**Portable surface roughness tester: product brief**

**Who and why**
- Machinists and inspectors who check Ra and Rz at the machine instead of carrying parts to a laboratory.

**The product**
- A hand-held tester that draws a diamond tip over the work and shows the result.

**Targets**
- Stylus to ISO 3274: 2 µm tip, 60° cone, 0.75 mN
- Vertical range at least 300 µm
- Cut-offs up to 2.5 mm; at least 15 mm of trace, run-up included
- Longest reading, with return, within 60 s
- At most 0.5 N on the measured track
- Screen diagonal at least 50 mm
- 100 longest readings per charge

**Size and use**
- At most 200 mm long, 75 mm wide and 550 g, for one hand
- Must also measure under a 30 mm ceiling, and in our stands. Their adapters grip a 23 mm wide body by upright side grooves, 1.4 wide and 1 deep
- A worn tip is changed by hand, on site
- Settings must not change by accident

**Loads and surroundings**
- Workshop dust and oily hands; sockets are shut when unused
- A hand presses on top with 50 N
- A 20 N tug on any built-in cable

**Must connect to**
- Adaptor 9 V, 500 mA, barrel 5.5 x 2.1, centre negative
- USB Mini-B, microSD, 3.5 mm foot switch, ten-pin data header of 2.54 pitch, flat ten-pole serial plug

**Business**
- 10,000 a year; tools must pay off over 30,000
- Factory cost at most €220

**Who makes it**
- We build small measuring instruments, by hand at benches
- Only two benches can do fine setting under a microscope

---

**What one reading asks for**

A 2.5 mm cut-off needs five sampling lengths, 12.5 mm, and some run-up: hence the 15 mm. I plan 21 mm of travel, so that the last part can lift the tip off the work. At 0.75 mm/s on the measuring pull and 1 mm/s on the return, that takes 28 + 21 = 49 s. The finest wavelength of interest, 2.5 µm, then arrives at 0.75 / 0.0025 = 300 Hz, and the longest at 0.3 Hz. The pickup must follow both.

**Where the straight line comes from**

The stylus needs a reference. A ground slideway as straight as the surface is smooth would serve every cut-off, but it is costly and needs fine setting. A skid beside the tip lets the work be its own reference, and the drive need only pull. The €220 limit decides for the skid. It is sapphire, with a 125 mm radius: fifty times the 2.5 mm cut-off, the usual rule. A 40 mm radius would keep to it only up to 0.8 mm.

**Three modules, stacked**

The 30 mm ceiling means that the measuring part must leave the display. So there is a drive unit, 115 x 23 x 26.7 mm, and a display unit that it docks into.

- In line: 26.8 mm of detector, 115 mm of drive and a 60.3 mm screen make 202 mm, before any wall.
- Side by side: a 46.4 mm key row, a 24.4 mm bay and 5.6 mm of walls make 76.4 mm.
- Drive under the screen: 173 x 66 mm, and 50 mm high. This one fits.

The detector is a third module that plugs into the drive, so a worn tip is changed by hand. It also keeps the microscope work in one small assembly. 10,000 a year is 40 a day, or 24 minutes each on two benches.

**Pulling without steering**

A 10 mm gear motor turns an M4 x 0.5 screw at 120 rpm, which gives 1 mm/s. Its 15 mNm gives 0.015 x 2π / 0.0005 x 15% = 28 N, against about 2 N of expected drag. The nut floats on a link rod, so that a screw running out of true does not steer the slide.

The bronze slide has a bore at each end of its 70 mm length, on a 3 mm ground shaft with 0.03 mm play. A second shaft stops it turning; it runs between a bronze shoe and a sprung PTFE pad.

**Light on the work, and off it when parked**

The detector hangs on a steel leaf 0.15 thick, 7.2 wide and 8 mm free, with 12° of set. The moment is EIθ/L = 190,000 x 0.002025 x 0.209 / 8 = 10 N·mm. The skid is 93 mm away, so it feels 0.11 N. Detector and housing, an estimated 11 g, add about 0.07 N, since the leaf carries part of their weight.

After 17.5 mm of travel a ramp on the detector's housing climbs a fixed plate. It rises 0.9 mm at 35 mm from the leaf's middle, which lifts the skid 2.4 mm.

**Feeling a micrometre**

A piezo crystal would be cheaper, but its charge leaks away at 0.3 Hz. I use a ferrite core between two coils. The arm that carries stylus and core is a channel folded from 0.15 mm aluminium; I estimate its first resonance near 1 kHz, to be tested.

Its pivot is a beryllium copper leaf 0.05 thick, with two legs 0.5 wide and 1 mm free. It has no play and no friction, but it is a spring too: at the tip it adds 1.7 mN per millimetre. A coil spring with a setting screw provides the 0.75 mN.

**Holding the drive, and letting it go**

A fixed hook holds the drive in front and a sprung plunger behind. The user pushes the drive back 1.3 mm and it drops off the hook. The plunger's spring, at 1.5 N/mm, gives 7 N docked and 12 N at the end of the 3.3 mm release. A lock would hold better, but adds a part and a second hand movement.

A leaf spring in the bay's roof takes up the play. A hand's 50 N passes from the base to the drive's front end plate and the rear feet, not to the skid.

Under a low ceiling or in a stand, the drive works apart from the display. Its own lead only allows undocking, so a 1 m extension lead comes in the box, screened and ten-pole, with a socket for that lead's plug and a right-angle plug for the drive. The coils run at 6 kHz and 3 mA, so even on 6 V they have 2 kΩ at most; the cable's 150 pF or so is 177 kΩ beside them, and takes about 1%. Its copper adds 0.0175 / 0.05 = 0.35 Ω to each core, alike for both coils. The gain is calibrated with the lead on; the noise that it picks up is to be tested.

**Keys, sockets and battery**

Page, start and power stay in reach. Eight setting keys lie under a cover that slides back 40 mm. The display unit's sockets share its rear face, behind one door with a moulded-on gasket.

Even at 0.35 A, 100 readings of 49 s take 0.48 Ah. Four AAA cells hold 0.75 Ah and weigh 54 g. AA cells would double that and bring the tester to about 554 g.

**How the pieces are made**

- Shell, base and cover are moulded in PC-ABS. Over 30,000 units the moulds can carry snaps, bosses and cable guides that would otherwise be separate pieces.
- The drive frame is die-cast zinc, with the bearing and motor seats reamed afterwards. It is open below, so that the slide lifts in. A sawn aluminium extrusion sleeves over it.
- The slide is investment cast; its holes and three small faces are then machined.
- The detector's nose and nosepiece are metal injection moulded, being too small and intricate to mill at this number.
- Motor, bearings, sockets, screen, battery and diamond are bought.

**Order of assembly**

The detector comes first: arm and pivot are centred by gauge pins, then come stylus, skid, core and coils. The force is set before the tube closes over them. In the drive, the slide goes into the frame, then shafts, screw, motor, case and front plate, and the detector plugs in. The upper shell takes window, keys, screen and main board; the base takes plunger, lead, battery and port board. Two screws close the display unit. Then the drive is docked, the door shut and the tester calibrated.

**Check against the brief**

- Length and width: met with the cover shut, 173 x 66 mm of 200 x 75. With the cover open the tester is 213 mm long: does the buyer accept that while settings are made?
- Mass: not shown. 500 g is an estimate, too near the 550 g limit; the pieces must be weighed.
- 30 mm ceiling: met on the extension lead, as the drive is 26.7 mm high. Noise through that lead: to be tested.
- Stands: met on the same lead. The grooves fit, 1.4 x 1 in 23 mm.
- Trace: met, 17.5 mm with the skid down, where 15 are asked. Accuracy at the 2.5 mm cut-off: to be tested; the skid keeps to the rule, with 50 x 2.5 = 125 mm. So flat a skid must be long behind: a thin shaft rises 0.9 mm into the V of the drive's feet, which moves the skid's contact 125 x 0.9 / 93 = 1.2 mm back. The sole reaches 2.2 mm behind its lowest point; 1 mm less would put the contact almost off it. The 1 mm that is left bears only 1 / 125 rad, or about 0.5° of tilt, so the detector's level must be tested too.
- Time: met, 49 of 60 s.
- Vertical range: met, 360 µm (200 down, 160 up) against 300.
- Tip and cone: met, as bought: 2 µm and 60°.
- Stylus force: 0.75 mN at mid-range, but missed at the ends. The springs take it to about 0.35 mN at the bottom and 1.1 mN at the top. The pivot leaf and the force spring must be softer; by how much, and whether the arm then still follows 300 Hz, must be worked out and tested.
- Force on the track: met, 0.11 + 0.07 = 0.18 N of 0.5.
- Screen: met, 61 mm, over 50.
- Readings per charge: met back to back, 0.48 of 0.75 Ah.
- Tip change by hand: met; the gain must then be calibrated again.
- Settings: covered, but not shown under the 50 N press. If it bends the cover 1.4 mm, a key closes: 0.3 mm of air, 1.1 mm of stroke. That must be worked out; ribs down to the key deck would prevent it.
- Connections: met, with all six sockets.
- Oily hands: missed at the jack cap. Mineral oil swells its EPDM, so it must be nitrile; the other skins are to be tested.
- Dust at the sockets and in the drive's open front, the 50 N press and the 20 N tug: to be tested.
- Setting time on two benches: to be tested.
- Cost: not costed; pieces, labour and tools must be summed against €220 before release. The skid, the cast frame and the bought motor serve it; the extension lead adds to it.

Weak spots that stay open:

- With no lock, a lengthwise shock of about 4 g (9 N at the hook's edge / 0.21 kg) undocks the drive, which then hangs on its lead. It needs the lock after all.
- The docked lead bends on a 10.4 mm inside radius, tighter than cable makers like, because its trough has no more room. It needs a wider trough, or a cable rated for this.
- The nose's neck has only a 0.5 mm wall. The knock that it bears must be worked out.
- The base keeps sharp inside corners at its seam step and gasket seat, where other pieces fit in. They must be rounded, and those pieces chamfered.

The model that follows doesn't have the softer springs, the nitrile cap, the lock or the other changes named above yet. Springs and cap hold up its release, since stylus force and oily hands are missed targets. Nor does it show the extension lead, which lies loose in the box.

design.py (build123d, millimetres) builds the pieces and their assembly, and ends with product, the parts list, where each made piece names the folder of its shop programs. Its other words: bodies: what moves as one, the first standing still; joins: how the copies of a body hold; joints: a tree, each at 0 in the pose drawn; after: joints that move first; holds_by: the pair that keeps a setting, or hand, or load; stops: copies that meet at the end of a range; couples: gears, screws, belts and cables; followers: pushed along until they touch; springs: their two ends; cables: drawn only; order: each copy with the way it comes from, and how far; show: about six seconds of the product at work; comes_out: pulls right out; along: threaded on before the wire is fixed; flexes: a piece that bends as the hinge; bends: pressed aside as the other moves; yearly: how many are made in a year; spec: the ratings, loads, sizes and flows of such a product; turn: leaves its place by turning; aside: pushed off its place meanwhile; drives: what moves each axis; tools: tool points with their payload; harnesses: wires and cables with their ends, holds and runs, cut to length. Part 1 of 5:

FILE: design.py
"""Portable surface roughness tester: display unit, docked drive unit and plug-in detector."""

import functools
import math

from build123d import *
from build123d import draft as draft_faces


ADD, CUT, KEEP = Mode.ADD, Mode.SUBTRACT, Mode.INTERSECT
SIDES = (1, -1)
FAR = 200  # past every face
DRAFT, RIB_DRAFT = 1, 0.5
BLEND_R, ROOT_R = 0.6, 0.4  # inside corners of walls, and of ribs and bosses
GAP = 0.1  # on each side of what a moulding locates
GATE_SINK, GATE_DRAFT = 0.5, 10  # a pocket that gives a gate's stub room
SQUEEZE = 0.15  # of the keypad's mat
GLUE, CAST_GLUE = 0.04, 0.12  # play of a bonded seat, on the diameter: a small one, and one that is cast or moulded

# ==== Display unit. Origin: under the tip of the nose, on the work; x toward the port face

# Upper shell
LENGTH, WIDTH, TOP, WALL = 160, 65.8, 48.6, 2
WIDEST_X, WIDEST_Z, SIDE_RADIUS, SIDE_LEAN, REAR_LEAN = 135, 29, 1750, 4, 1
FACET_Y, FACET_Z, FACET_SWEEP, FACET_LEAN = 12.5, 12, 24, 11
BROW_X, CREST_X, CREST_R, TOP_SLOPE = 12, 93, 40, 1.7
CORNER_R, EDGE_R = 4.5, 1.2
SKIRT = [(-10, 8), (10, 14.6), (40, 20.4), (80, 25.2), (120, 27.5), (170, 29.4)]  # x, z of the seam between shell and base
SKIRT_T, LIP_X, LIP_T, LIP_H, LIP_PLAY = 1.2, (12, 152.5), 1.3, 2, 0.15  # the stepped joint at that seam
KEEPER_X, KEEPER_PITCH, KEEPER_COUNT, KEEPER_T = 28, 29, 5, 1.25  # ribs that reach down behind the base's lip
NOTCH_HALF, NOTCH_Z, NOTCH_RIM, NOTCH_LIP = 9.4, 14, 1.2, 3.2
JAMB_Y, PANEL_RIB_T = 31.4, 1.6
CASE_SCREW_D, INSERT_L, INSERT_WALL, CASE_BOSS_WALL, CASE_BOSS_HOLE = (2.5, 3), 4, 0.5, 1.5, 8

# Window, screen and the three keys
WINDOW_X, WINDOW_HALVES, WINDOW_R = (17.4, 94.3), (23.9, 26, 26.7), (3, 0.6)  # half widths at front, middle and rear
WINDOW_T, MASK_T, DECK_T, STRIP_W = 1, 0.2, 1.8, 2.7
STRIP_GATE_AT, STRIP_GATE_POCKET = (WINDOW_X[1] - STRIP_W / 2, 0), 2
SCREEN_X, SCREEN_L, SCREEN_W = 47.3, 49, 36.7
BEZEL_W, BEZEL_FLANGE, BEZEL_LEAN = 2.1, 3.5, 12
LCD_X, LCD_HALF, LCD_T, LCD_LEDGE, LCD_TAIL = (14.8, 75.1), 21.4, 2.2, (4.5, 0.5), (2, 6.5, 0.3)
LCD_GAP, LCD_FOAM, LCD_RIBS_X, LCD_RIB = 0.28, 0.4, (34, 68), (6, 1.5)
KEY_X, KEY_L, KEY_RISE, KEY_CROWN, KEY_PLAY, KEY_TRAVEL = 85, 10.2, 2, 1, 0.2, 0.3
KEY_ROW_HALF, KEY_END_R, KEY_EDGE_R = 23.2, 1.8, 0.8
DIVIDER_Y, DIVIDER_T = 10.6, 1.1
KEY_WALL, KEY_ROOF_T, KEY_STEM_D, KEY_FLANGE, KEY_FLANGE_Z, TACT_H = 1.2, 1.4, 1.6, 1, (43.9, 44.9), 3.1

# Sliding cover, and the keypad under it
COVER_X, COVER_Z, COVER_TRAVEL, COVER_LIP_X = 95.3, 34.7, 40, 157.8
COVER_INNER_HALF, COVER_INNER_LEAN, COVER_CEILING = 30.4, 2, 47
DIMPLE_X, DIMPLE_PITCH, DIMPLE_COUNT, DIMPLE_D, DIMPLE_DEPTH = 127.3, 2, (30, 29), 1.1, 0.1
THUMB_X, THUMB_Z, THUMB_PITCH, THUMB_COUNT, THUMB_W, THUMB_DEPTH = 98, 36.3, 1.5, 10, 1.1, 0.25
KEY_DECK_HALF, KEY_DECK_Z, SHOULDER_T = 29, 45.2, 1.4
RAIL_Y, RAIL_H, RAIL_PLAY, RAIL_LEAD_IN, RAILS_X = 28.2, 1.5, 0.1, (2, 0.5), [(COVER_X, 115), (148, 155)]
COVER_GATE_AT, COVER_GATE_POCKET = (112, COVER_INNER_HALF), 2.8
RAIL_NOSE = (2.5, 0.8)  # length and rise of the slope that steers each rear lip into its groove
STOP_SCREWS, STOP_SCREW, STOP_W, STOP_T, STOP_H = [(144, side * 7.5) for side in SIDES], (1.7, 5), 3, 1.5, 1  # their ends stand out of the deck, and stop the cover's lugs
DETENT_X, DETENT_W, DETENT_T, DETENT_SINK, DETENT_NOTCH = 150, 9, 0.15, 0.7, (2, 0.3)
DETENT_SCREW_X, DETENT_SEAT_X = 138.5, (136, 153.8)
PAD_X, PAD_PITCH, PAD_SIZE, PAD_T, PAD_R, PAD_RIB_T = 117.5, (11.5, 15), (36, 45), 1, 3, 1.3
PAD_KEY, PAD_KEY_R, PAD_KEY_RISE, PAD_KEY_PLAY, AIR_CHANNEL = (6.5, 8.5), 1.5, 1.2, 0.3, (1.5, 0.3)
WEB_W, WEB_H, WEB_T, PILL_D, PILL_T, PILL_GAP = 1.6, 1.2, 0.52, 3.5, 0.5, 1.1

# Base
BOTTOM, BASE_WALL, BASE_LEAN, BASE_END_LEAN = 0.5, 1.8, 2.5, 0.8
BASE_X, BASE_HALVES, BASE_CORNER_R, BASE_HEEL_R, BASE_EDGE_R = (0.35, 159.5), (26.6, 27.4), 5.5, 0.9, 0.8  # at nose and rear
FLARE, FLARE_R, FLARE_LAND = 38, 6, 0.6
GRIP_X, GRIP_PITCH, GRIP_H, GRIP_LEAN = (44, 130), 1, 0.3, 7.5
GRIP_RUNOUT = [(40, 2), (85, 3.1), (135, 3.4)]  # x, and depth under the seam at which the grips end inside the flare
BAY_X, BAY_ROOF, BAY_WALL, MOUTH_HALF, KEEL_R = (13.5, 131.8), 27.8, 1.6, 12.2, 6
RUNNER_ENDS_X, RUNNER_Y, RUNNER_W, RUNNER_RAMP, GATE_MARKS_X = (22.5, 105.8), 8.6, 2, 2.5, (36.5, 125.4)
FRONT_STEP_X, FRONT_STEP_Z, REAR_STEP_X, REAR_STEP_Z = 5.7, 19, 155.2, 18.5
POCKET_Y, POCKET_Z, POCKET_R, TROUGH_Y, TROUGH_Z, TROUGH_BEVEL = -24.4, 11.5, 5.5, -25, 14, 12
LABEL_PAD_X, LABEL_PAD_R, LEDGE_W, LEDGE_R, LEDGE_RAMP_X = (40.2, 77.6), (4.5, 1.2), 1.3, 0.8, (52, 68)
LABEL_AT, LABEL_SIZE, LABEL_T = (60, -19.6), (28.5, 9.2), 0.1
GUIDE_POSTS_X, GUIDE_RIBS_X, GUIDE_POST_Y = (24, 108.5, 128.7), (15, 34, 98.3, 118.6), (-19.6, -15)
GUIDE_L, GUIDE_T, GUIDE_END_Z, GUIDE_RIB_L = 5, 1.6, 2, 1.9
FOOT_AT, FOOT_D = (153.5, 22.5), 4.4
HUMP_R, BASE_RIB_T, BRACES_X, BRACE_Z, SPRUE_D, REAR_BOSS_D = 1.5, 1.5, (88, 104, 122), 22, 3.6, 8.6
BATTERY_X, BATTERY_Y, BATTERY_Z, BATTERY_SIZE = 77, 19.6, 23, (90, 10.8, 21.2)
BATTERY_FOAM, SADDLE_PITCH, SADDLE_H, BATTERY_STOP_H = (36, 10, 7), 60, 3, 4

# Dock and lead
BUSH_Y, BUSH_Z, BUSH_L, BUSH_D, BUSH_FLANGE, BUSH_WING, LEAD_D = -19.6, 9, 16.7, (8.2, 6.6), (1.8, 9.2), (9, 5.8), 4
BUSH_SLOT_X, BUSH_SLOT_PITCH, BUSH_SLOTS, BUSH_SLOT_W, BUSH_SPINES, BUSH_SLEEVE_D = 5, 3, 4, 1.4, (1.6, 1.2), 5.4
BUSH_NECK, BUSH_NECK_L, BUSH_BARB, BUSH_TIP = 7, 1.7, (2, 0.7), 1
LEAD_L, LEAD_CORNER = 54.3, (137.5, -17.5)  # the lead in the open, from bush to elbow: just enough for the drive to be pushed off its hook
DOCK_SPRING_X, DOCK_SPRING_W, DOCK_SPRING_T, DOCK_SEAT_L, DOCK_SINK = 70.2, 10, 0.2, 53, 0.4
DOCK_TAB_PITCH, DOCK_TAB_W, DOCK_TAB_R, DOCK_RELIEF = 12.4, 2.4, 0.8, 0.4
DOCK_TAB_GRIP, DOCK_TAB_FOLD = 1.8, 1.6
FRONT_SCREW_X, REAR_SCREW_X, WASHER_T = 9.2, 117.5, 0.5
HOOK_T, HOOK_HALF, HOOK_HEEL, HOOK_CATCH = 1, 6, 3, 1.3
PLUNGER_Z, PLUNGER_D, PLUNGER_SEAT = 23, 3.7, 2
PLUNGER_SPRING_D, PLUNGER_WIRE, PLUNGER_CAP_T = 4.8, 0.6, 1.2
PLUNGER_COLLAR, CHANNEL_HALF, CHANNEL_END, CHANNEL_WALL = 8, 2.7, 147, 1.6
LEAD_NOSE, LEAD_LATCH, LEAD_CAP = (6.3, 4), (7.4, 1), (11.2, 20.5)  # the plug's nose, latch and cap: diameter, and reach from the drive
SLEEVE_D, SLEEVE_BORE, SLEEVE_X, SLEEVE_NOSE, SLEEVE_TRAVEL = 12, 11.3, (2.5, 17.5), 1.8, 0.7
SLEEVE_GROOVE_X, SLEEVE_GROOVE_PITCH, SLEEVE_GROOVES = 9.3, 1.2, 7
ELBOW_X, ELBOW_L, ELBOW_SIZE, ELBOW_BEVEL = 13, 11, (8.6, 10.4), 2.2
ELBOW_THROAT, ELBOW_MOUTH_D = 4, 6.6  # the jacket is clamped so far from the plug's axis, and bends in a bell mouth from there

# Port face and its door
PORT_X, PORT_T, PORT_HALF, PORT_Z, PORT_R = 156.5, 1.5, 26, (2.5, 45), (1.2, 2)
PORT_SEAM_Z, PORT_SEAM_Y, SCOOP_L = (27.3, 24.1), 12.9, 10.9
JACK_Y, DATA_Y, USB_Y, CARD_Y, SWITCH_Y = -18.4, 12.3, 18, 6.6, -7.2
FOOT_JACK_AT, SERIAL_AT = (-20.2, 37), (-6.5, 38.6)
JACK_GAP, CARD_GAP, SWITCH_GAP, FOOT_JACK_GAP = (9.8, 11.1), 12.4, (6.5, 2.9), 6.4  # the sockets' openings
SERIAL_GAP, DATA_GAP, USB_GAP = (11.8, 3.4), (21, 9.8), (8, 4)
PORT_MOUTH_X, JACK_SADDLE_X, PEG_PLAY = 156.2, 143.2, 0.1
FOOT_JACK_L = 14
JACK_PEGS = [(-5, 0, 1.6), (-9.5, 0, 1.8)]  # x, y from the socket's mouth, and the hole in the board
USB_PEGS, DATA_PEGS = [(-5.9, side * 2.2, 0.9) for side in SIDES], [(-3.5, side * 7.62, 1.3) for side in SIDES]
DATA_PITCH, DATA_TAILS_X, DATA_FOOT, DATA_ANCHOR_AT, DATA_ANCHOR = 2.54, -10.4, 1.6, (-6, 10.8), (5, 1.2)
DOOR_X, DOOR_T, DOOR_PLAY, DOOR_RIM = (157.5, 159.6), 1.2, 0.2, 2.15
GASKET_ROOT, GASKET_TIP, GASKET_NOSE = (1.1, DOOR_RIM), (0.45, 0.55), (0.1, 0.5)  # the lip, from the door's edge; its outer corner lies 0.5 behind its tip
GASKET_FOLD, CATCH_GRIP = 0.2, 0.1  # so far the port face folds the lip, and the base squeezes each catch's back
NAIL_NOTCH_W, NAIL_NOTCH_H, NAIL_NOTCH_X, NAIL_PAD_H, NAIL_PAD_T = 15, 2.2, 158.5, 4, 0.6
DOOR_LUG_Y, DOOR_LUG_W, DOOR_LUG_Z = -8.8, 1.3, 39.8
NAIL_LIP_T, NAIL_LIP_H = 0.3, 0.8  # the notch's floor falls inward, so that the nail hooks behind its edge
DOOR_TAB_Y, DOOR_TAB_W, DOOR_TAB_H, DOOR_TAB_T, DOOR_CATCH_Z, DOOR_CATCH_H, DOOR_CATCH = 15.5, 7.8, 0.8, 1, 24, 6, 0.4
BUNG_D, BUNG_T, BUNG_BARB, TETHER_AT, TETHER_D, TETHER_W = 9, 0.9, 0.7, (-5.5, 22.6), 2, 3.2

# Boards
MAIN_BOARD_X, MAIN_BOARD_HALVES, MAIN_BOARD_TAPER_X, MAIN_BOARD_Z, MAIN_BOARD_T = (19, 141), (24, 26.6), 40, 38.8, 1.2
MAIN_SCREWS = [(x, side * 24) for x in (45, 98.4, 138) for side in SIDES]
PORT_BOARD_X, PORT_BOARD_HALF, PORT_BOARD_Z, PORT_BOARD_T = (134, 154.8), 25.5, 29.1, 1.2
PORT_SCREWS, PORT_REST_X, PORT_REST_Y = [(136.5, 9.5), (136.5, -22.2)], 151, -1.1
LINK_AT, LINK_FOLD_X, LEAD_PLUG_AT, SCREEN_PLUG_X, BATTERY_PLUG_X = (138.9, -10.8), 100, (56, BUSH_Y), 32, 138.4
BOSS_D, PILOT_D, BOARD_HOLE = 3.8, 1.35, 2  # for 1.7 tapping screws

# ==== Drive unit. Origin: under the middle of its front face, on the work

# Case and end plates
DRIVE_X, DRIVE_L, DRIVE_HALF, DRIVE_H, PLATE_T = BAY_X[0], 115, 11.5, 26.7, 4
PLATE_VEE, PLATE_CHAMFERS, PLATE_GROOVE = (6.5, 1), (0.5, 0.8), (1.4, 1)
PLATE_SCREWS, SOCKET_THREAD, SOCKET_Z, SOCKET_L = [(side * 7.5, 12.5) for side in SIDES], (8, 0.5), 11, 4.5
SOCKET_FLATS, SOCKET_KEY, SOCKET_NUT_D, SOCKET_NUT_T, SOCKET_NUT_SLOT, SOCKET_WALL = 7.2, (0.8, 0.3), 10.5, 2, (1.2, 0.7), 1.8
SOCKET_INSERT, SOCKET_TAIL, SOCKET_TAIL_HOLE, SOCKET_RINGS = (5.8, 0.5), (0.45, 1.3), 0.55, [(8, 4.2), (2, 1.4)]  # insulator and solder tails; poles on each circle
SOCKET_BOARD_Z, SOCKET_BOARD_HALF, SOCKET_BOARD_HEAD, SOCKET_BOARD_T = (2.8, 22), 4.3, (14.5, 5.5), 0.8  # its head widens at that z to that y
CASE_HALF, CASE_Z, CASE_CHAMFER = 11.3, (1, 25.6), 1.2
CASE_BORE_HALF, CASE_BORE_Z, CASE_END_PLAY = 10.1, (2.05, 24.55), 0.15  # the plates seat on the frame, clear of the case
CASE_BOLTS, CASE_BOLT_HEAD, CASE_BOLT_SINK, CASE_PAD = [(9.5, 7.3), (105.5, -7.3)], 3, 0.1, (4.6, 17.8)  # they centre the case, and draw it down on two pads of the frame
FLUTE_Z, FLUTE_PITCH, FLUTE_COUNT, FLUTE_W, FLUTE_DEPTH = 9, 3.6, 4, 2.6, 0.4

# Frame, shafts and slide
FRAME_HALF, FRAME_Z, SPINE_Z, PLATE_THREAD_L, CASE_THREAD_L = 9.9, (2.25, 24.35), 22.6, 5, 3.8
FRAME_DRAFT, CORE_DRAFT, FRAME_FILLET, FRAME_STOCK, FRAME_WALL, FRAME_WEB_Z = 0.7, 0.9, 0.4, 0.3, 1.4, 13.4
TRAVERSE, SHAFT_D, SHAFT_PLAY, SHAFT_Y, SHAFT_Z = 21, 3, 0.03, 7.3, 7.5
MAIN_SHAFT_X, SUB_SHAFT_X = (4.5, 110.5), (69.5, 110.5)
SHAFT_SCREWS = [(8, -1), (107, -1), (107, 1)]
SLIDE_X, SLIDE_W, SLIDE_Z, SLIDE_STOCK = (12, 82), 4.6, (3.5, 16), 0.4
SLIDE_BOSSES, SLIDE_WINDOW_H, TOWER_X, TOWER_Z = (8, 10), 4.6, 22, 20.5
MOUNT_X, MOUNT_HALF, MOUNT_ROOT, MOUNT_REACH, BOLT_D, BOLT_HOLE = 74, 3.6, -4.2, 9.3, 1.6, 1.8
LOWER_BOLTS, UPPER_BOLTS, TAIL_SCREWS = [(76, 1.6), (80, -1.1)], [(76, -1.8), (80, 1.6)], [(60, 0), (63.8, 0)]
FIN_X, FIN_Z, FIN_GAP, PRONG_X, PRONG_T = 69, (8, 9.4), 0.2, 71, 1.2  # the mount's fin lies between the housing's two prongs, and guards the skid leaf
REST_X, REST_Y, REST_T = (45, 50), (-8.6, 1), 0.9  # the slide's ledge, on which the housing lies when the detector is out
SKID_LEAF_L, FENCE_T, FENCE_H = 8, 1, 0.5  # the leaf's free length, and the rib on the housing that its edge lies against
SKID_LEAF_T, PAD_LEAF_T, SLIDE_PAD_T, SLIDE_PAD_W, SUPPORT_T, BLANK_R = 0.15, 0.15, 0.5, 3.6, 1, 0.6

# Feed screw, coupling and motor
FEED_Y, FEED_Z, FEED_D, FEED_PITCH = 2.5, 18, 4, 0.5
FEED_END_D, FEED_END_L, FEED_RELIEF, FLANGE_SEAT_D = 2, 3, (1.5, 0.9), 7.4
BEARING_X, BEARING_BORE, BEARING_D, BEARING_W, BEARING_FLANGE = (8, 46), 3, 6, 2.5, (7.2, 0.6)  # MF63
BEARING_SEAT_D, BEARING_FLOAT = 6.02, 0.2  # the outer rings are bonded; the front bearing takes the thrust, and the rear journal floats so far each way
BEARING_WALL_Y, BEARING_WALL_CHAMFER = FEED_Y - 4.8, 2  # the rear bearing's wall, under whose corner the lifted housing's fork passes
NUT_X, NUT_D, NUT_L, NUT_HOLE, LINK_D, LINK_L, LINK_FIT = 18, 8, 10, 2.1, 2, 10, 0.02
COUPLING_D, COUPLING_L, COUPLING_STEP, COUPLING_NOSE, HUB_PLAY = 7, 12, 8, (4.2, 0.6), 0.02
COUPLING_SCREWS = [(2.7, 1), (9.7, 0.75)]  # place along it, height of the shaft's flat
SLIT_Z, SLIT_W, SLIT_BRIDGE, SET_SCREW_D = (5.5, 6.7), 0.5, 1.2, 2
MOTOR_X, MOTOR_D, MOTOR_L, GEARHEAD_L, ENCODER_L, MOTOR_SEAT_L = 65, 10, 38, 16, 5, 18
MOTOR_SHAFT_D, MOTOR_SHAFT_X, MOTOR_CHAMFER = 2, (-8.5, 3), 0.6
MOTOR_STOP_T, MOTOR_STOP_Y, MOTOR_STOP_BORE, REAMER_SHORT = 1.6, 4, 7.6, 0.5  # the shoulder that the gearhead stands against
MOTOR_SCREWS_X, MOTOR_SCREW_LEAN = (67.2, 79.3), 49  # set screws on the gearhead's two solid end flanges, through the frame's upper edge

# End switches, drive board and the detector's wires
SWITCH_PIN_AT, SWITCH_PIN, SWITCH_PIN_HOLE, SWITCH_PIN_SINK = (72.5, -7.1), (1, 6), 1.05, 2.7
END_SWITCH_SIZE, END_PLUNGER, END_PLUNGER_Z, END_PLUNGER_OUT, END_PRESS = (3.5, 3.4, 3), (1.2, 3), 2, 1, 0.6
DRIVE_BOARD_X, DRIVE_BOARD_Y, DRIVE_BOARD_NECK, DRIVE_BOARD_Z, DRIVE_BOARD_T = (52, 102.7), -2, 5.4, 20.6, 0.8
DRIVE_BOARD_SCREWS = [(x, SWITCH_PIN_AT[1]) for x in (54.5, 100.5)]
LOOP_Y, LOOP_PADS_X, SOCKET_PADS_X, SOCKET_PADS_Y, WIRE_PITCH = -3.8, 60.5, 89.25, -3.2, (0.9, 1.5)
WIRE_GLUE_AT = (99, -3.6, 19.6)
FORK_X, FORK_Y, FORK_Z, LOOP_D = (40.5, 43), -3, 11.9, 1.1
CLIP_X, CLIP_L, CLIP_H, CLIP_T, CLIP_MOUTH = 54.5, 3.5, 1.7, 0.15, 0.7

# Detector housing and lifting plate
HOUSING_X, HOUSING_Z, HOUSING_HEAD_HALF, HOUSING_HEAD_Z, HOUSING_WALL = (34.3, MOUNT_X - SKID_LEAF_L), (3.8, 10), 4.6, (3.2, 11.4), 1.2
SOCKET_DEPTH, SOCKET_FLOOR, RAMP_Y, RAMP_L, RAMP_RISE, DETECTOR_LIFT = 7.7, 2, (3, 6.2), 3.5, 0.9, 2
SOCKET_FUNNEL, SPIGOT_CHAMFER = 0.8, 0.5
LIFTER_X, LIFTER_Y, LIFTER_Z, LIFTER_T, LIFTER_SLOT = (56, 67.5), 4.9, 4.6, 0.5, 2.8
LIFTER_BOLTS, LIFTER_THREAD_L = [(x, 8.1) for x in (59.5, 64.5)], 4.2

# ==== Detector. Origin: under its tip, on the work

DETECTOR_X, DETECTOR_Z, DETECTOR_D, TUBE_BORE, TUBE_X = -13.3, 7.3, 9, 8.2, (18.6, 61.1)
NOSE_Z, NOSE_D, NOSE_BORE, NOSE_ROOT_R, NECK_D, NECK_X, COLLAR_X = 4.6, 3.3, 1.85, 2, 2.9, (3, 7), 16.3
HEAD_L, HEAD_W, HEAD_BORE, HEAD_SOLE = 6, 3.7, 2, 2
SKID_X, SKID_W, SKID_H, SKID_R, STYLUS_X, STYLUS_D, STYLUS_HOLE = (0.4, 5.8), 1.8, 0.8, 125, 1.8, 0.5, 1
SKID_CROWN_X, SKID_CROSS_R, SKID_EDGE = 3.4, 3, 0.15

# Its inside
SPINE_X, NOSE_SCREWS, NOSE_SCREW_SINK, NOSE_THREAD_L = (19.6, 47.5), [(side * 1.7, 9.4) for side in SIDES], 0.7, 3
STYLUS_COLLAR, STYLUS_L, HEAD_SLOT_W, PEG_D, PEG_L = (0.9, 0.3), 4.9, 0.8, 1.2, 1.5
ARM_T, ARM_W, ARM_X, ARM_FLOOR, ARM_Z, ARM_BAR_HALF, ARM_HOLE = 0.15, 1.2, (1, 52), 4.15, 7, 3.2, 0.55
ARM_RIM = [(ARM_X[0], 4.95), (20, 5.25), (22.5, 6.3), (35, 6.3), (37, 7.2), (ARM_X[1], 7.2)]  # x, z of its flanges' upper edge
ARM_CHEEKS = [(ARM_X[1], 6.3), (47, 6.3), (46, 4.7), (46, ARM_FLOOR)]  # and of their lower edge, past the end of its web
PIVOT_X, PIVOT_L, PIVOT_LEAF_T, PIVOT_LEG_W, PIVOT_Y = 29.5, 1, 0.05, 0.5, 2.2
PIVOT_CLAMP_L, PIVOT_CLAMP_HALF, PIVOT_CLAMP_T, RELIEF_L, RELIEF_Z = 3.4, 3.7, 0.4, 3.9, 8.7
ARM_CLAMP_L, ARM_CLAMP_T, ARM_SCREW_Y, ARM_SCREW = 2.5, 1, 2, (1.2, 0.25)  # thread and pitch
FORCE_X, FORCE_SPRING_D, FORCE_WIRE, FORCE_SPRING_L, FORCE_SEAT_L = 24.6, 1, 0.06, 2.2, 1.6
CORE_X, CORE_Z, CORE_D, CORE_L, COIL_D, COIL_BORE, COIL_H, COIL_GAP, TUNNEL_W = 51, 6.75, 1.2, 3, 4, 1.8, 1.6, 1.6, 3
EARTH_Z, EARTH_NOTCH_W = 10.2, 1.4
PLUG_X, SPIGOT_D, SPIGOT_BORE, SPIGOT_FLAT = 58.8, 6, 3.55, 2.7
PIN_D, PIN_L, PIN_CIRCLE, CONTACT_D, CONTACT_L = 0.6, 9.5, 2.2, 1.1, 9
GATE_FLAT = TUBE_BORE / 2 - GATE_SINK - GAP  # keeps the gate marks of bobbin and plug clear of the tube

# ==== Sizes that follow

DECK_CEILING, WINDOW_SINK = KEY_DECK_Z - WALL, WINDOW_T + MASK_T
RIM_W = SKIRT_T + LIP_PLAY + LIP_T
RAIL_ROOF = COVER_Z + RAIL_H + 3 * RAIL_PLAY
HUMP_HALF, IN_FLOOR = MOUTH_HALF + BAY_WALL, BOTTOM + 1
KEEL_Y, KEEL_Z = MOUTH_HALF + KEEL_R - 0.3, BOTTOM + KEEL_R
ARM_CLAMP_X = (PIVOT_X - PIVOT_L / 2 - ARM_CLAMP_L, PIVOT_X - PIVOT_L / 2)
ARM_SCREWS = [(sum(ARM_CLAMP_X) / 2, side * ARM_SCREW_Y) for side in SIDES]
PIVOT_CLAMP_X = (PIVOT_X + PIVOT_L / 2, PIVOT_X + PIVOT_L / 2 + PIVOT_CLAMP_L)
PIVOT_SCREWS = [(sum(PIVOT_CLAMP_X) / 2, side * PIVOT_Y) for side in SIDES]
END_REACH = SWITCH_PIN[0] / 2 + END_PLUNGER_OUT - END_PRESS
END_SWITCHES_X = (SWITCH_PIN_AT[0] - END_REACH, SWITCH_PIN_AT[0] + TRAVERSE + END_REACH)
REAR_BOSS_Z, STOP_SEAT_Z = BAY_ROOF + 3, KEY_DECK_Z + STOP_H - STOP_SCREW[1]
BOARD_TOP = MAIN_BOARD_Z + MAIN_BOARD_T
LCD_FOLD_X = LCD_X[0] - 2 * LCD_TAIL[2]
PORT_BOARD_TOP = PORT_BOARD_Z + PORT_BOARD_T
JACK_Z = PORT_BOARD_Z - 6.5
PEG_HOLES = [(PORT_MOUTH_X + x, middle + y, d) for middle, pegs in ((JACK_Y, JACK_PEGS), (USB_Y, USB_PEGS), (DATA_Y, DATA_PEGS)) for x, y, d in pegs]
DOOR_CATCH_X, NAIL_FLOOR_Z = DOOR_X[0] + DOOR_TAB_T - DOOR_CATCH / 2, PORT_Z[1] - DOOR_PLAY - NAIL_NOTCH_H - NAIL_LIP_H
SIDE_KEY_W = KEY_ROW_HALF - DIVIDER_Y - DIVIDER_T / 2 - KEY_PLAY
START_KEY_W = 2 * (DIVIDER_Y - KEY_PLAY) - DIVIDER_T
KEYS_Y = (KEY_ROW_HALF - SIDE_KEY_W / 2, 0, SIDE_KEY_W / 2 - KEY_ROW_HALF)
PAD_KEYS = [(i * PAD_PITCH[0], j * PAD_PITCH[1]) for i in (-1, 0, 1) for j in (-1, 0, 1) if i or j]
MOUNT_Z = (SHAFT_Z - SHAFT_D / 2 + SKID_LEAF_T, SHAFT_Z + SHAFT_D / 2 + SLIDE_PAD_T)
MOUNT_EDGES = (-MOUNT_HALF, MOUNT_ROOT - 2 * GAP)
BEARING_END_X = BEARING_X[1] + BEARING_W
COUPLING_X, FEED_THREAD_X = BEARING_END_X + BEARING_FLOAT, (BEARING_X[0] + BEARING_W, BEARING_X[1] - BEARING_FLOAT)
FLANGE_SEATS_X = (BEARING_X[0] + BEARING_FLANGE[1], BEARING_END_X - BEARING_FLANGE[1])
PLUNGER_X = DRIVE_X + DRIVE_L - PLUNGER_SEAT
PLUNGER_SPRING_X = PLUNGER_X + PLUNGER_COLLAR + 1
RELEASE = round(BAY_X[1] - DRIVE_X - DRIVE_L, 1)
COILS_Z = (CORE_Z - (COIL_GAP + COIL_H) / 2, CORE_Z + (COIL_GAP + COIL_H) / 2)
PIVOT_SEAT, SPINE_ROOF = ARM_Z + PIVOT_LEAF_T, ARM_Z + 0.9
PIN_X, CONTACT_X = PLUG_X - 1, HOUSING_X[0] + 2.5
FEED_X, FEED_SEAT_X, FEED_JOURNAL = (BEARING_X[0] - FEED_END_L, COUPLING_X + 5), BEARING_X[0] + 0.8, BEARING_BORE - 0.005  # g5
FRAME_X = (PLATE_T, DRIVE_L - PLATE_T)
CASE_X = (FRAME_X[0] + CASE_END_PLAY, FRAME_X[1] - CASE_END_PLAY)
MOTOR_SCREWS = [Pos(x, FEED_Y, FEED_Z) * Rot(-MOTOR_SCREW_LEAN, 0, 0) * Pos(0, 0, MOTOR_D / 2) for x in MOTOR_SCREWS_X]  # where each bears on the gearhead
SOCKET_BACK = SOCKET_L + SOCKET_INSERT[1]
SOCKET_POLES = [(d / 2 * math.cos((k + 0.5) * math.tau / count), d / 2 * math.sin((k + 0.5) * math.tau / count)) for count, d in SOCKET_RINGS for k in range(count)]
PARK_X = SLIDE_X[1] + TRAVERSE
SKID_HINGE_X = MOUNT_X - SKID_LEAF_L / 2
PRONG_ROOT_X, PRONG_GAP_Z = FIN_X - 2 * FIN_GAP, (FIN_Z[0] - FIN_GAP, FIN_Z[1] + FIN_GAP)

# Centre lines (x, z) of the bent strips
DOCK_WING = [(9, -DOCK_SPRING_T / 2), (23.8, CASE_Z[1] - BAY_ROOF - DOCK_SINK - 0.2), (25.3, CASE_Z[1] - BAY_ROOF - DOCK_SINK + 0.4)]
DOCK_SPRING_LINE = [(-x, z) for x, z in DOCK_WING[::-1]] + DOCK_WING
DETENT_CREST = COVER_CEILING - KEY_DECK_Z + DETENT_SINK + 0.1
DETENT_LINE = [(DETENT_SCREW_X - 2, DETENT_T / 2), (DETENT_SCREW_X + 2, DETENT_T / 2), (DETENT_X, DETENT_CREST), (DETENT_X + 3, DETENT_CREST - 1.5)]
SPRING_BEND_R = 1.2
PINS = [(PIN_CIRCLE / 2 * math.sin(k * math.tau / 3), DETECTOR_Z + PIN_CIRCLE / 2 * math.cos(k * math.tau / 3)) for k in range(3)]
FACE = Pos(CREST_X, 0, TOP) * Rot(0, -TOP_SLOPE, 0) * Pos(-CREST_X, 0, 0)  # the sloping top that carries the window
ALONG_X, DOWN = Rot(0, 90, 0), Rot(180, 0, 0)


# ---------------------------------------------------------------- features


def tan(degrees):
    return math.tan(math.radians(degrees))


def polygon(plane, points):
    """A sketch through points (u, v), or (u, v, corner radius)."""
    area = sum(a[0] * b[1] - b[0] * a[1] for a, b in zip(points, [*points[1:], points[0]]))
    with BuildSketch(plane) as sketch:
        Polygon(*[p[:2] for p in points[:: 1 if area > 0 else -1]], align=None)
        for u, v, radius in (p for p in points if len(p) > 2 and p[2]):
            fillet(sketch.vertices().sort_by_distance((u, v, 0))[0], radius)
    return sketch.sketch


def span(middle, size):
    return (middle - size / 2, middle + size / 2)


def both(half):
    return (-half, half)


def mirrored(points):
    """A closed outline from its half on +v."""
    return [*points, *[(p[0], -p[1], *p[2:]) for p in points[::-1] if p[1]]]


def upright(points):
    """A closed outline from its half on +u."""
    return [*points, *[(-p[0], *p[1:]) for p in points[::-1] if p[0]]]


def pad(points, z, draft=0, mode=ADD, edge=0, plane=Plane.XY):
    """An outline (x, y), extruded from z[0] to z[1]; it narrows by the draft on its way, and its far end has edges of radius edge."""
    way, turn = (1, Location()) if z[1] > z[0] else (-1, DOWN)
    with BuildPart() as boss:
        extrude(polygon(Plane.XY, [(x, way * y, *radius) for x, y, *radius in points]), abs(z[1] - z[0]))
        if draft:
            draft_faces(boss.faces().sort_by(Axis.Z)[1:-1], Plane.XY, draft)
        if edge:
            fillet(boss.faces().sort_by(Axis.Z)[-1].edges(), edge)
    add(plane.offset(z[0]) * (turn * boss.part), mode=mode)


def block(x, y, z, r=0, draft=0, mode=ADD, edge=0):
    pad([(x[0], y[0], r), (x[1], y[0], r), (x[1], y[1], r), (x[0], y[1], r)], z, draft, mode, edge)


def run_x(points, x, mode=ADD):
    """An outline (y, z), extruded from x[0] to x[1]."""
    extrude(polygon(Plane.YZ.offset(min(x)), points), abs(x[1] - x[0]), dir=(1, 0, 0), mode=mode)


def pad_x(points, x, draft, mode=ADD):
    """An outline (y, z), extruded from x[0] to x[1]; it narrows by the draft on its way."""
    pad(points, x, draft, mode, plane=Plane.YZ)


def block_x(x, y, z, r=0, mode=ADD):
    run_x([(y[0], z[0], r), (y[1], z[0], r), (y[1], z[1], r), (y[0], z[1], r)], x, mode)


def run_y(points, y, mode=ADD):
    """An outline (x, z), extruded from y[0] to y[1]."""
    extrude(polygon(Plane.XZ.offset(-min(y)), points), abs(y[1] - y[0]), dir=(0, 1, 0), mode=mode)


def posts(places, d, z, draft=0, mode=ADD):
    """Round bosses or holes at places (x, y), of diameter d at z[0]."""
    height, stand = abs(z[1] - z[0]), (Align.CENTER, Align.CENTER, Align.MIN)
    with Locations(*[Pos(x, y, z[0]) * Rot(180 * (z[1] < z[0]), 0, 0) for x, y in places]):
        if draft:
            Cone(d / 2, d / 2 - height * tan(draft), height, align=stand, mode=mode)
        else:
            Cylinder(d / 2, height, align=stand, mode=mode)


def rods(places, d, x, mode=ADD, draft=0):
    """Round bosses or holes along x, at places (y, z), of diameter d at x[0]."""
    length = abs(x[1] - x[0])
    with Locations(*[Pos(sum(x) / 2, y, z) * Rot(0, math.copysign(90, x[1] - x[0]), 0) for y, z in places]):
        if draft:
            Cone(d / 2, d / 2 - length * tan(draft), length, mode=mode)
        else:
            Cylinder(d / 2, length, mode=mode)


def turned(profile, at=Location(), mode=ADD):
    """A profile (r, z), revolved about the z axis of at."""
    revolve(at * polygon(Plane.XZ, profile), Axis.Z.located(at), mode=mode)


def blind_threads(places, d, pitch, length, turn=Location()):
    """Tapped holes along the z of turn, from places (x, y, z); the drill goes two pitches further."""
    core, floor = (d - pitch) / 2, length + 2 * pitch
    for place in places:
        turned([(0, -0.2), (d / 2, -0.2), (d / 2, length), (core, length), (core, floor), (0, floor + 0.6 * core)], Pos(*place) * turn, CUT)


def face_at(part, point):
    return min(part.faces().filter_by(GeomType.PLANE), key=lambda face: face.distance_to(point))


def roots(part, point):
    """The edges round all that stands free on the face at a point."""
    return [edge for wire in face_at(part, point).inner_wires() for edge in wire.edges()]


def bent(line, t, r):
    """The edge view of a strip of thickness t along a centre line, with inside radius r at its bends."""
    ways = [math.atan2(b[1] - a[1], b[0] - a[0]) for a, b in zip(line, line[1:])]
    faces = {1: [], -1: []}
    for (u, v), before, after in zip(line, [ways[0], *ways], [*ways, ways[-1]]):
        turn, way = after - before, (after + before) / 2
        for side in SIDES:
            reach = side * t / 2 / math.cos(turn / 2)
            faces[side].append((u - reach * math.sin(way), v + reach * math.cos(way), turn and r + t * (side * turn < 0)))
    return faces[-1] + faces[1][::-1]


# ---------------------------------------------------------------- the display unit's outer form


def half_width(x, z):
    return WIDTH / 2 - (x - WIDEST_X) ** 2 / (2 * SIDE_RADIUS) - (z - WIDEST_Z) * tan(SIDE_LEAN)


def base_half(x, z=BOTTOM):
    return BASE_HALVES[0] + (BASE_HALVES[1] - BASE_HALVES[0]) * x / LENGTH + (z - BOTTOM) * tan(BASE_LEAN)


def top_z(x):
    return TOP - max(CREST_X - x, 0) * tan(TOP_SLOPE)


def skirt_z(x):
    seam = Edge.make_spline([Vector(*p) for p in SKIRT])
    return seam.find_intersection_points(Axis((x, 0, 0), (0, 1, 0)))[0].Y


@functools.cache
def shell_form(inset=0):
    """Shell and cover as one solid, carried down to the floor; with an inset, the room inside them."""
    drop = inset and WINDOW_SINK + DECK_T
    chin = NOTCH_Z + NOTCH_RIM + 1
    rake = BROW_X / (top_z(BROW_X) - chin)
    nose = inset * math.hypot(1, rake)
    brow = BROW_X + nose - drop * rake
    with BuildPart() as form:
        run_y([(-10, 50), (-10, 0), *[(LENGTH - inset - (z - WIDEST_Z) * tan(REAR_LEAN), z) for z in (0, 50)]], both(40))
        for side in SIDES:  # a bowed flank and a swept facet
            with Locations(Pos(WIDEST_X, side * (WIDTH / 2 - inset - SIDE_RADIUS), WIDEST_Z)):
                Cone(SIDE_RADIUS + 30 * tan(SIDE_LEAN), SIDE_RADIUS - 30 * tan(SIDE_LEAN), 60, mode=KEEP)
            split(bisect_by=Plane((0, side * FACET_Y, FACET_Z), z_dir=(1, -side * tan(FACET_SWEEP), -tan(FACET_LEAN))).offset(inset))
        for x, radius in ((BROW_X, CORNER_R - inset), (LENGTH, BLEND_R + 0.2 if inset else EDGE_R + 0.2)):
            fillet([e for e in form.edges() if abs(e.center().X - x) < 8 and e.bounding_box().size.Z > 40], radius)
        run_y([(nose, -1), (nose, chin), (brow, top_z(brow) - drop), (CREST_X, TOP - drop, CREST_R), (FAR, TOP - drop), (FAR, -1)], both(FAR), KEEP)
        rim = [e for e in form.edges() if e.bounding_box().min.Z > top_z(0) - drop]
        fillet([e for e in rim if abs(e.center().Y) > 1 or abs(e.center().X - CREST_X) > 2], BLEND_R if inset else EDGE_R)
    return form.part


@functools.cache
def under_skirt(rise=0):
    with BuildPart() as room:
        with BuildSketch(Plane.XZ):
            with BuildLine():
                seam = Spline(*[(x, z + rise) for x, z in SKIRT])
                Polyline(seam @ 0, (SKIRT[0][0], -5), (SKIRT[-1][0], -5), seam @ 1)
            make_face()
        extrude(amount=WIDTH, both=True)
    return room.part


def base_section(x, inside):
    """The base across x: leaning flanks that flare out to the shell's skirt."""
    seam = skirt_z(x)
    rim, edge = half_width(x, seam), seam - FLARE_LAND
    knee = edge - (rim - base_half(x, edge)) / (tan(FLARE) - tan(BASE_LEAN))
    if inside:
        floor, waist = BOTTOM + BASE_WALL, base_half(x, knee) - BASE_WALL
        half = [(base_half(x, floor) - BASE_WALL, floor, BLEND_R), (waist, knee + 0.5), (rim - RIM_W, seam), (rim - RIM_W + 5 * tan(DRAFT), seam + 5)]
    else:
        half = [(base_half(x), BOTTOM), (base_half(x, knee), knee, FLARE_R), (rim + 4 * tan(FLARE), edge + 4)]
    return polygon(Plane.YZ.offset(x), upright(half))


@functools.cache
def base_form(inside=False):
    nose, rear = (BASE_X[0] + WALL, PORT_X - 0.3) if inside else BASE_X
    lofted = Solid.make_loft([base_section(x, inside).wire() for x in range(-4, 165, 21)])
    with BuildPart() as form:
        add(Solid(Shell([Face(face.outer_wire()) if face.is_planar else face for face in lofted.faces()])))  # flanks and floor are true planes
        facet = [(nose + 12 * tan(FACET_SWEEP), FACET_Y + 12, 4), (45, FACET_Y + 30)] if inside else [(nose + 30 * tan(FACET_SWEEP), FACET_Y + 30)]
        pad(mirrored([(nose, FACET_Y), *facet, (rear, FACET_Y + 30)]), (0, 40), -BASE_END_LEAN, KEEP)
        if not inside:
            fillet([e for e in form.edges() if (b := e.bounding_box()).max.X < 20 and min(abs(b.min.Y), abs(b.max.Y)) > 20], BASE_CORNER_R)
            fillet([e for e in form.faces().sort_by(Axis.X)[-1].edges() if abs(e.center().Y) > 1], BASE_HEEL_R)
            fillet(form.faces().sort_by(Axis.Z)[0].edges(), BASE_EDGE_R)
    return form.part


def window_outline(depth, play=0):
    """The recess for window and strip, depth under the sloping top."""
    stations = (WINDOW_X[0] + play, sum(WINDOW_X) / 2, WINDOW_X[1] - play)
    with BuildSketch(Plane.XY.offset(-depth)) as outline:
        with BuildLine():
            left, right = [ThreePointArc(*[(x, side * (half - play)) for x, half in zip(stations, WINDOW_HALVES)]) for side in SIDES]
            Line(left @ 0, right @ 0)
            Line(left @ 1, right @ 1)
        make_face()
        fillet(outline.vertices().group_by(Axis.X)[0], WINDOW_R[0] - play)
        fillet(outline.vertices().group_by(Axis.X)[-1], WINDOW_R[1] - play)
    return outline.sketch


def key_crown(x, y, z):
    """A divider's outline, crowned like the keys, from z up."""
    (front, rear), crest = span(x, KEY_L), top_z(KEY_X) + KEY_RISE
    with BuildSketch(Plane.XZ.offset(-y)) as crown:
        with BuildLine():
            arc = ThreePointArc((front + 0.1, crest - KEY_CROWN), (x, crest), (rear - 0.1, crest - KEY_CROWN))
            Polyline(arc @ 0, (front, z), (rear, z), arc @ 1)
        make_face()
        fillet(crown.vertices().group_by(Axis.Y)[-1], KEY_EDGE_R)
    return crown.sketch


def key_plan(width, round_end, play=0):
    """A key from above; the row's end is toward +y."""
    (front, rear), half, r = span(0, KEY_L + 2 * play), width / 2 + play, round_end * (KEY_END_R + play)
    return [(front, -half, 0), (rear, -half, 0), (rear, half, r), (front, half, r)]


# ---------------------------------------------------------------- the display unit's skin


def shell_room():
    """The inside of the upper shell, which steps in under the key deck"""
    step, ledge = COVER_X - WALL, COVER_Z - SHOULDER_T
    with BuildPart() as room:
        add(shell_form(WALL))
        block((step, FAR), both(FAR), (ledge, TOP), draft=-RIB_DRAFT, mode=CUT)
        fillet(room.edges().filter_by(Axis.Y).sort_by_distance((step, 0, ledge))[0], WALL)
        fillet([e for e in face_at(room, (PAD_X, 0, ledge)).edges() if abs(e.center().Y) > 1], ROOT_R)
        block((step - 3, PORT_X + 1), both(KEY_DECK_HALF - WALL + GAP), (ledge - 1, DECK_CEILING), draft=RIB_DRAFT, edge=BLEND_R)
    return room.part

def skirt_rebate():
    """The step inside each skirt that takes the base's lip"""
    with BuildPart() as rebate:
        add(shell_form(SKIRT_T))
        add(under_skirt(LIP_H + LIP_PLAY), mode=KEEP)
        block((LIP_X[0] - LIP_PLAY, LIP_X[1] + LIP_PLAY), both(FAR), (0, TOP), mode=KEEP)
    return rebate.part


def keeper_ribs():
    """They stiffen the flanks, and each ends in a finger behind the base's lip"""
    with BuildPart() as ribs:
        for x in (KEEPER_X + k * KEEPER_PITCH for k in range(KEEPER_COUNT)):
            seam, root = skirt_z(x), top_z(x) - WINDOW_SINK - 1 if x < COVER_X else COVER_Z - 1
            finger = half_width(x, seam) - RIM_W - LIP_PLAY
            with BuildPart():
                block(span(x, KEEPER_T), (finger - KEEPER_T, WIDTH), (seam + 0.4, root), draft=-RIB_DRAFT)
                run_x([(0, seam), (finger - 0.3, seam), (finger, seam + 1), (finger, seam + LIP_H + 0.6, ROOT_R),
                       *[(half_width(x, z) - WALL / 2, z) for z in (seam + LIP_H + 0.6, root)], (0, root)], span(x, 2 * KEEPER_T), KEEP)
        mirror(about=Plane.XZ)
    return ribs.part


def case_boss(x, d, foot, root):
    """A cored boss for the brass insert of a case screw; a rib ties the front one to the nose"""
    bore = d + 2 * INSERT_WALL
    with BuildPart(mode=Mode.PRIVATE) as boss:
        posts([(x, 0)], bore + 2 * CASE_BOSS_WALL, (root, foot), RIB_DRAFT)
        if x < BROW_X:
            block((WALL, x), span(0, BASE_RIB_T), (root, foot + 0.5), draft=RIB_DRAFT)
        add(shell_form(SKIRT_T), mode=KEEP)
    with BuildPart(mode=Mode.PRIVATE) as core:
        posts([(x, 0)], bore - 0.04, (foot, foot + INSERT_L))
        posts([(x, 0)], bore - 0.1, (foot + INSERT_L, root), RIB_DRAFT)
        add(shell_form(SKIRT_T + LIP_PLAY), mode=KEEP)
    add(boss.part)
    add(core.part, mode=CUT)


def make_upper_shell():
    under_window, mat = top_z(KEY_X) - WINDOW_SINK - DECK_T, BOARD_TOP + PAD_T - SQUEEZE
    with BuildPart() as shell:
        add(shell_form())
        # Key deck under the cover; its rail grooves have a lead-in
        block((COVER_X, FAR), both(FAR), (COVER_Z, TOP + 1), draft=-RIB_DRAFT, mode=CUT)
        block((COVER_X - 1, COVER_LIP_X - GAP), both(KEY_DECK_HALF + GAP), (COVER_Z, KEY_DECK_Z), r=0.8, draft=RIB_DRAFT, edge=BLEND_R)
        for side in SIDES:
            root, (run, rise) = RAIL_Y - RAIL_PLAY, RAIL_LEAD_IN
            run_x([(side * y, z) for y, z in ((root, COVER_Z), (root + 6, COVER_Z - 6 * tan(RIB_DRAFT)), (root + 6, RAIL_ROOF), (root, RAIL_ROOF))], (COVER_X, FAR), CUT)
            run_y([(COVER_LIP_X - run, RAIL_ROOF), (COVER_LIP_X, RAIL_ROOF), (COVER_LIP_X, RAIL_ROOF + rise)], (side * root, side * WIDTH), CUT)
        add(shell_room(), mode=CUT)
        # Ribs that clamp the keypad's mat and locate the screen
        for inset, z, mode in ((0.2, (DECK_CEILING, mat), ADD), (0.2 + PAD_RIB_T, (mat, DECK_CEILING), CUT)):
            block(span(PAD_X, PAD_SIZE[0] - 2 * inset), span(0, PAD_SIZE[1] - 2 * inset), z, r=PAD_R - inset, draft=DRAFT, mode=mode)
        for side in SIDES:
            for x in LCD_RIBS_X:
                block(span(x, LCD_RIB[0]), span(side * (LCD_HALF + GAP + LCD_RIB[1] / 2), LCD_RIB[1]), (top_z(x) - 2.5, BOARD_TOP), r=BLEND_R, draft=DRAFT)
        # Bosses for the cover's stops, the main board, the two case screws and the detent
        posts(STOP_SCREWS, BOSS_D + GAP, (DECK_CEILING, STOP_SEAT_Z), DRAFT)
        posts(MAIN_SCREWS, BOSS_D + GAP, (KEY_DECK_Z - 0.5, BOARD_TOP), DRAFT)
        case_boss(REAR_SCREW_X, CASE_SCREW_D[1], REAR_BOSS_Z, DECK_CEILING + 0.5)
        for point in ((KEY_X, 0, under_window), (DETENT_X, 0, DECK_CEILING)):
            fillet(roots(shell, point), ROOT_R)
        fillet(face_at(shell, (PAD_X, PAD_PITCH[1], DECK_CEILING)).edges(), ROOT_R)
        case_boss(FRONT_SCREW_X, CASE_SCREW_D[0], FRONT_STEP_Z + BAY_WALL, DECK_CEILING - 1)
        posts([(DETENT_SCREW_X, 0)], BOSS_D, (DECK_CEILING, BOARD_TOP + 2 * GAP), DRAFT)
        posts(MAIN_SCREWS, PILOT_D, (BOARD_TOP, DECK_CEILING + 1), mode=CUT)
        # Jambs and slots for the port panel
        for side in SIDES:
            block((PORT_X + GAP, LENGTH - 1), (side * (PORT_HALF - 2 * GAP), side * JAMB_Y), (COVER_Z - 1, PORT_SEAM_Z[1]), draft=RIB_DRAFT)
            for x in ((PORT_X - PORT_T - GAP - PANEL_RIB_T, PORT_X - PORT_T - GAP), (PORT_X, COVER_LIP_X - 0.25)):
                block(x, (side * (PORT_HALF - 1), side * (RAIL_Y - 0.4)), (DECK_CEILING + 0.5, COVER_Z - SHOULDER_T), draft=RIB_DRAFT)
        add([under_skirt(), skirt_rebate()], mode=CUT)
        add(keeper_ribs())
        run_x(upright([(PORT_HALF + GAP, PORT_SEAM_Z[1]), (PORT_HALF - GAP, TOP - 1)]), (PORT_X, FAR), CUT)
        block((PORT_X - PORT_T, FAR), both(PORT_HALF - GAP), (DECK_CEILING - 1, FAR), mode=CUT)  # the panel's top edge bears on the deck
        block_x((-1, FRONT_STEP_X), both(NOTCH_HALF + NOTCH_RIM + GAP), (0, NOTCH_Z + NOTCH_RIM + GAP), r=1, mode=CUT)
        # Window recess, screen opening and key row
        opening = 2 * (BEZEL_W + LIP_PLAY)
        extrude(FACE * window_outline(WINDOW_SINK), 3, dir=(0, 0, 1), mode=CUT)
        posts([STRIP_GATE_AT], STRIP_GATE_POCKET, (TOP - WINDOW_T, TOP - WINDOW_SINK - GATE_SINK - GAP), GATE_DRAFT, CUT)  # for the strip's gate
        block(span(SCREEN_X, SCREEN_L + opening), span(0, SCREEN_W + opening), (BOARD_TOP, TOP), r=1, draft=DRAFT, mode=CUT)
        for y, width in zip(KEYS_Y, (SIDE_KEY_W, START_KEY_W, SIDE_KEY_W)):
            pad([(KEY_X + u, y + math.copysign(1, y) * v, r) for u, v, r in key_plan(width, y != 0, KEY_PLAY)], (KEY_FLANGE_Z[0], FAR), mode=CUT)
        for side in SIDES:
            extrude(key_crown(KEY_X, side * DIVIDER_Y, top_z(KEY_X) - 2), DIVIDER_T / 2, both=True)
        # Holes of the hidden keys and the detent's seat
        with BuildSketch(Plane.XY.offset(DECK_CEILING)):
            with Locations(*[(PAD_X + x, y) for x, y in PAD_KEYS]):
                RectangleRounded(*[size + 2 * PAD_KEY_PLAY for size in PAD_KEY], PAD_KEY_R + PAD_KEY_PLAY)
        extrude(amount=WALL, mode=CUT)
        block(DETENT_SEAT_X, span(0, DETENT_W + 4 * GAP), (KEY_DECK_Z - DETENT_SINK, FAR), r=BLEND_R, mode=CUT)
        posts([(DETENT_SCREW_X, 0), *STOP_SCREWS], PILOT_D, (BOARD_TOP, KEY_DECK_Z), mode=CUT)
    return shell.part


def cover_room():
    """The room over the key deck; it narrows toward the rear, for draft"""
    lean = (COVER_CEILING - COVER_Z) * tan(COVER_INNER_LEAN)
    with BuildPart() as room:
        pad_x(upright([(COVER_INNER_HALF, COVER_Z - 1), (COVER_INNER_HALF - lean, COVER_CEILING)]), (COVER_X, COVER_LIP_X), RIB_DRAFT)
        fillet([e for e in room.edges() if e.center().X > COVER_X + 1 and e.center().Z > COVER_Z], ROOT_R)
    return room.part


def rail_tops():
    """Front and rear end (x, z) of the top of each lip; they rise toward the rear, for draft."""
    tops, high = [], RAIL_ROOF - RAIL_PLAY / 2
    for front, rear in RAILS_X[::-1]:
        low = high - (rear - front) * tan(RIB_DRAFT)
        tops.insert(0, ((front, low), (rear, high)))
        high = low
    return tops
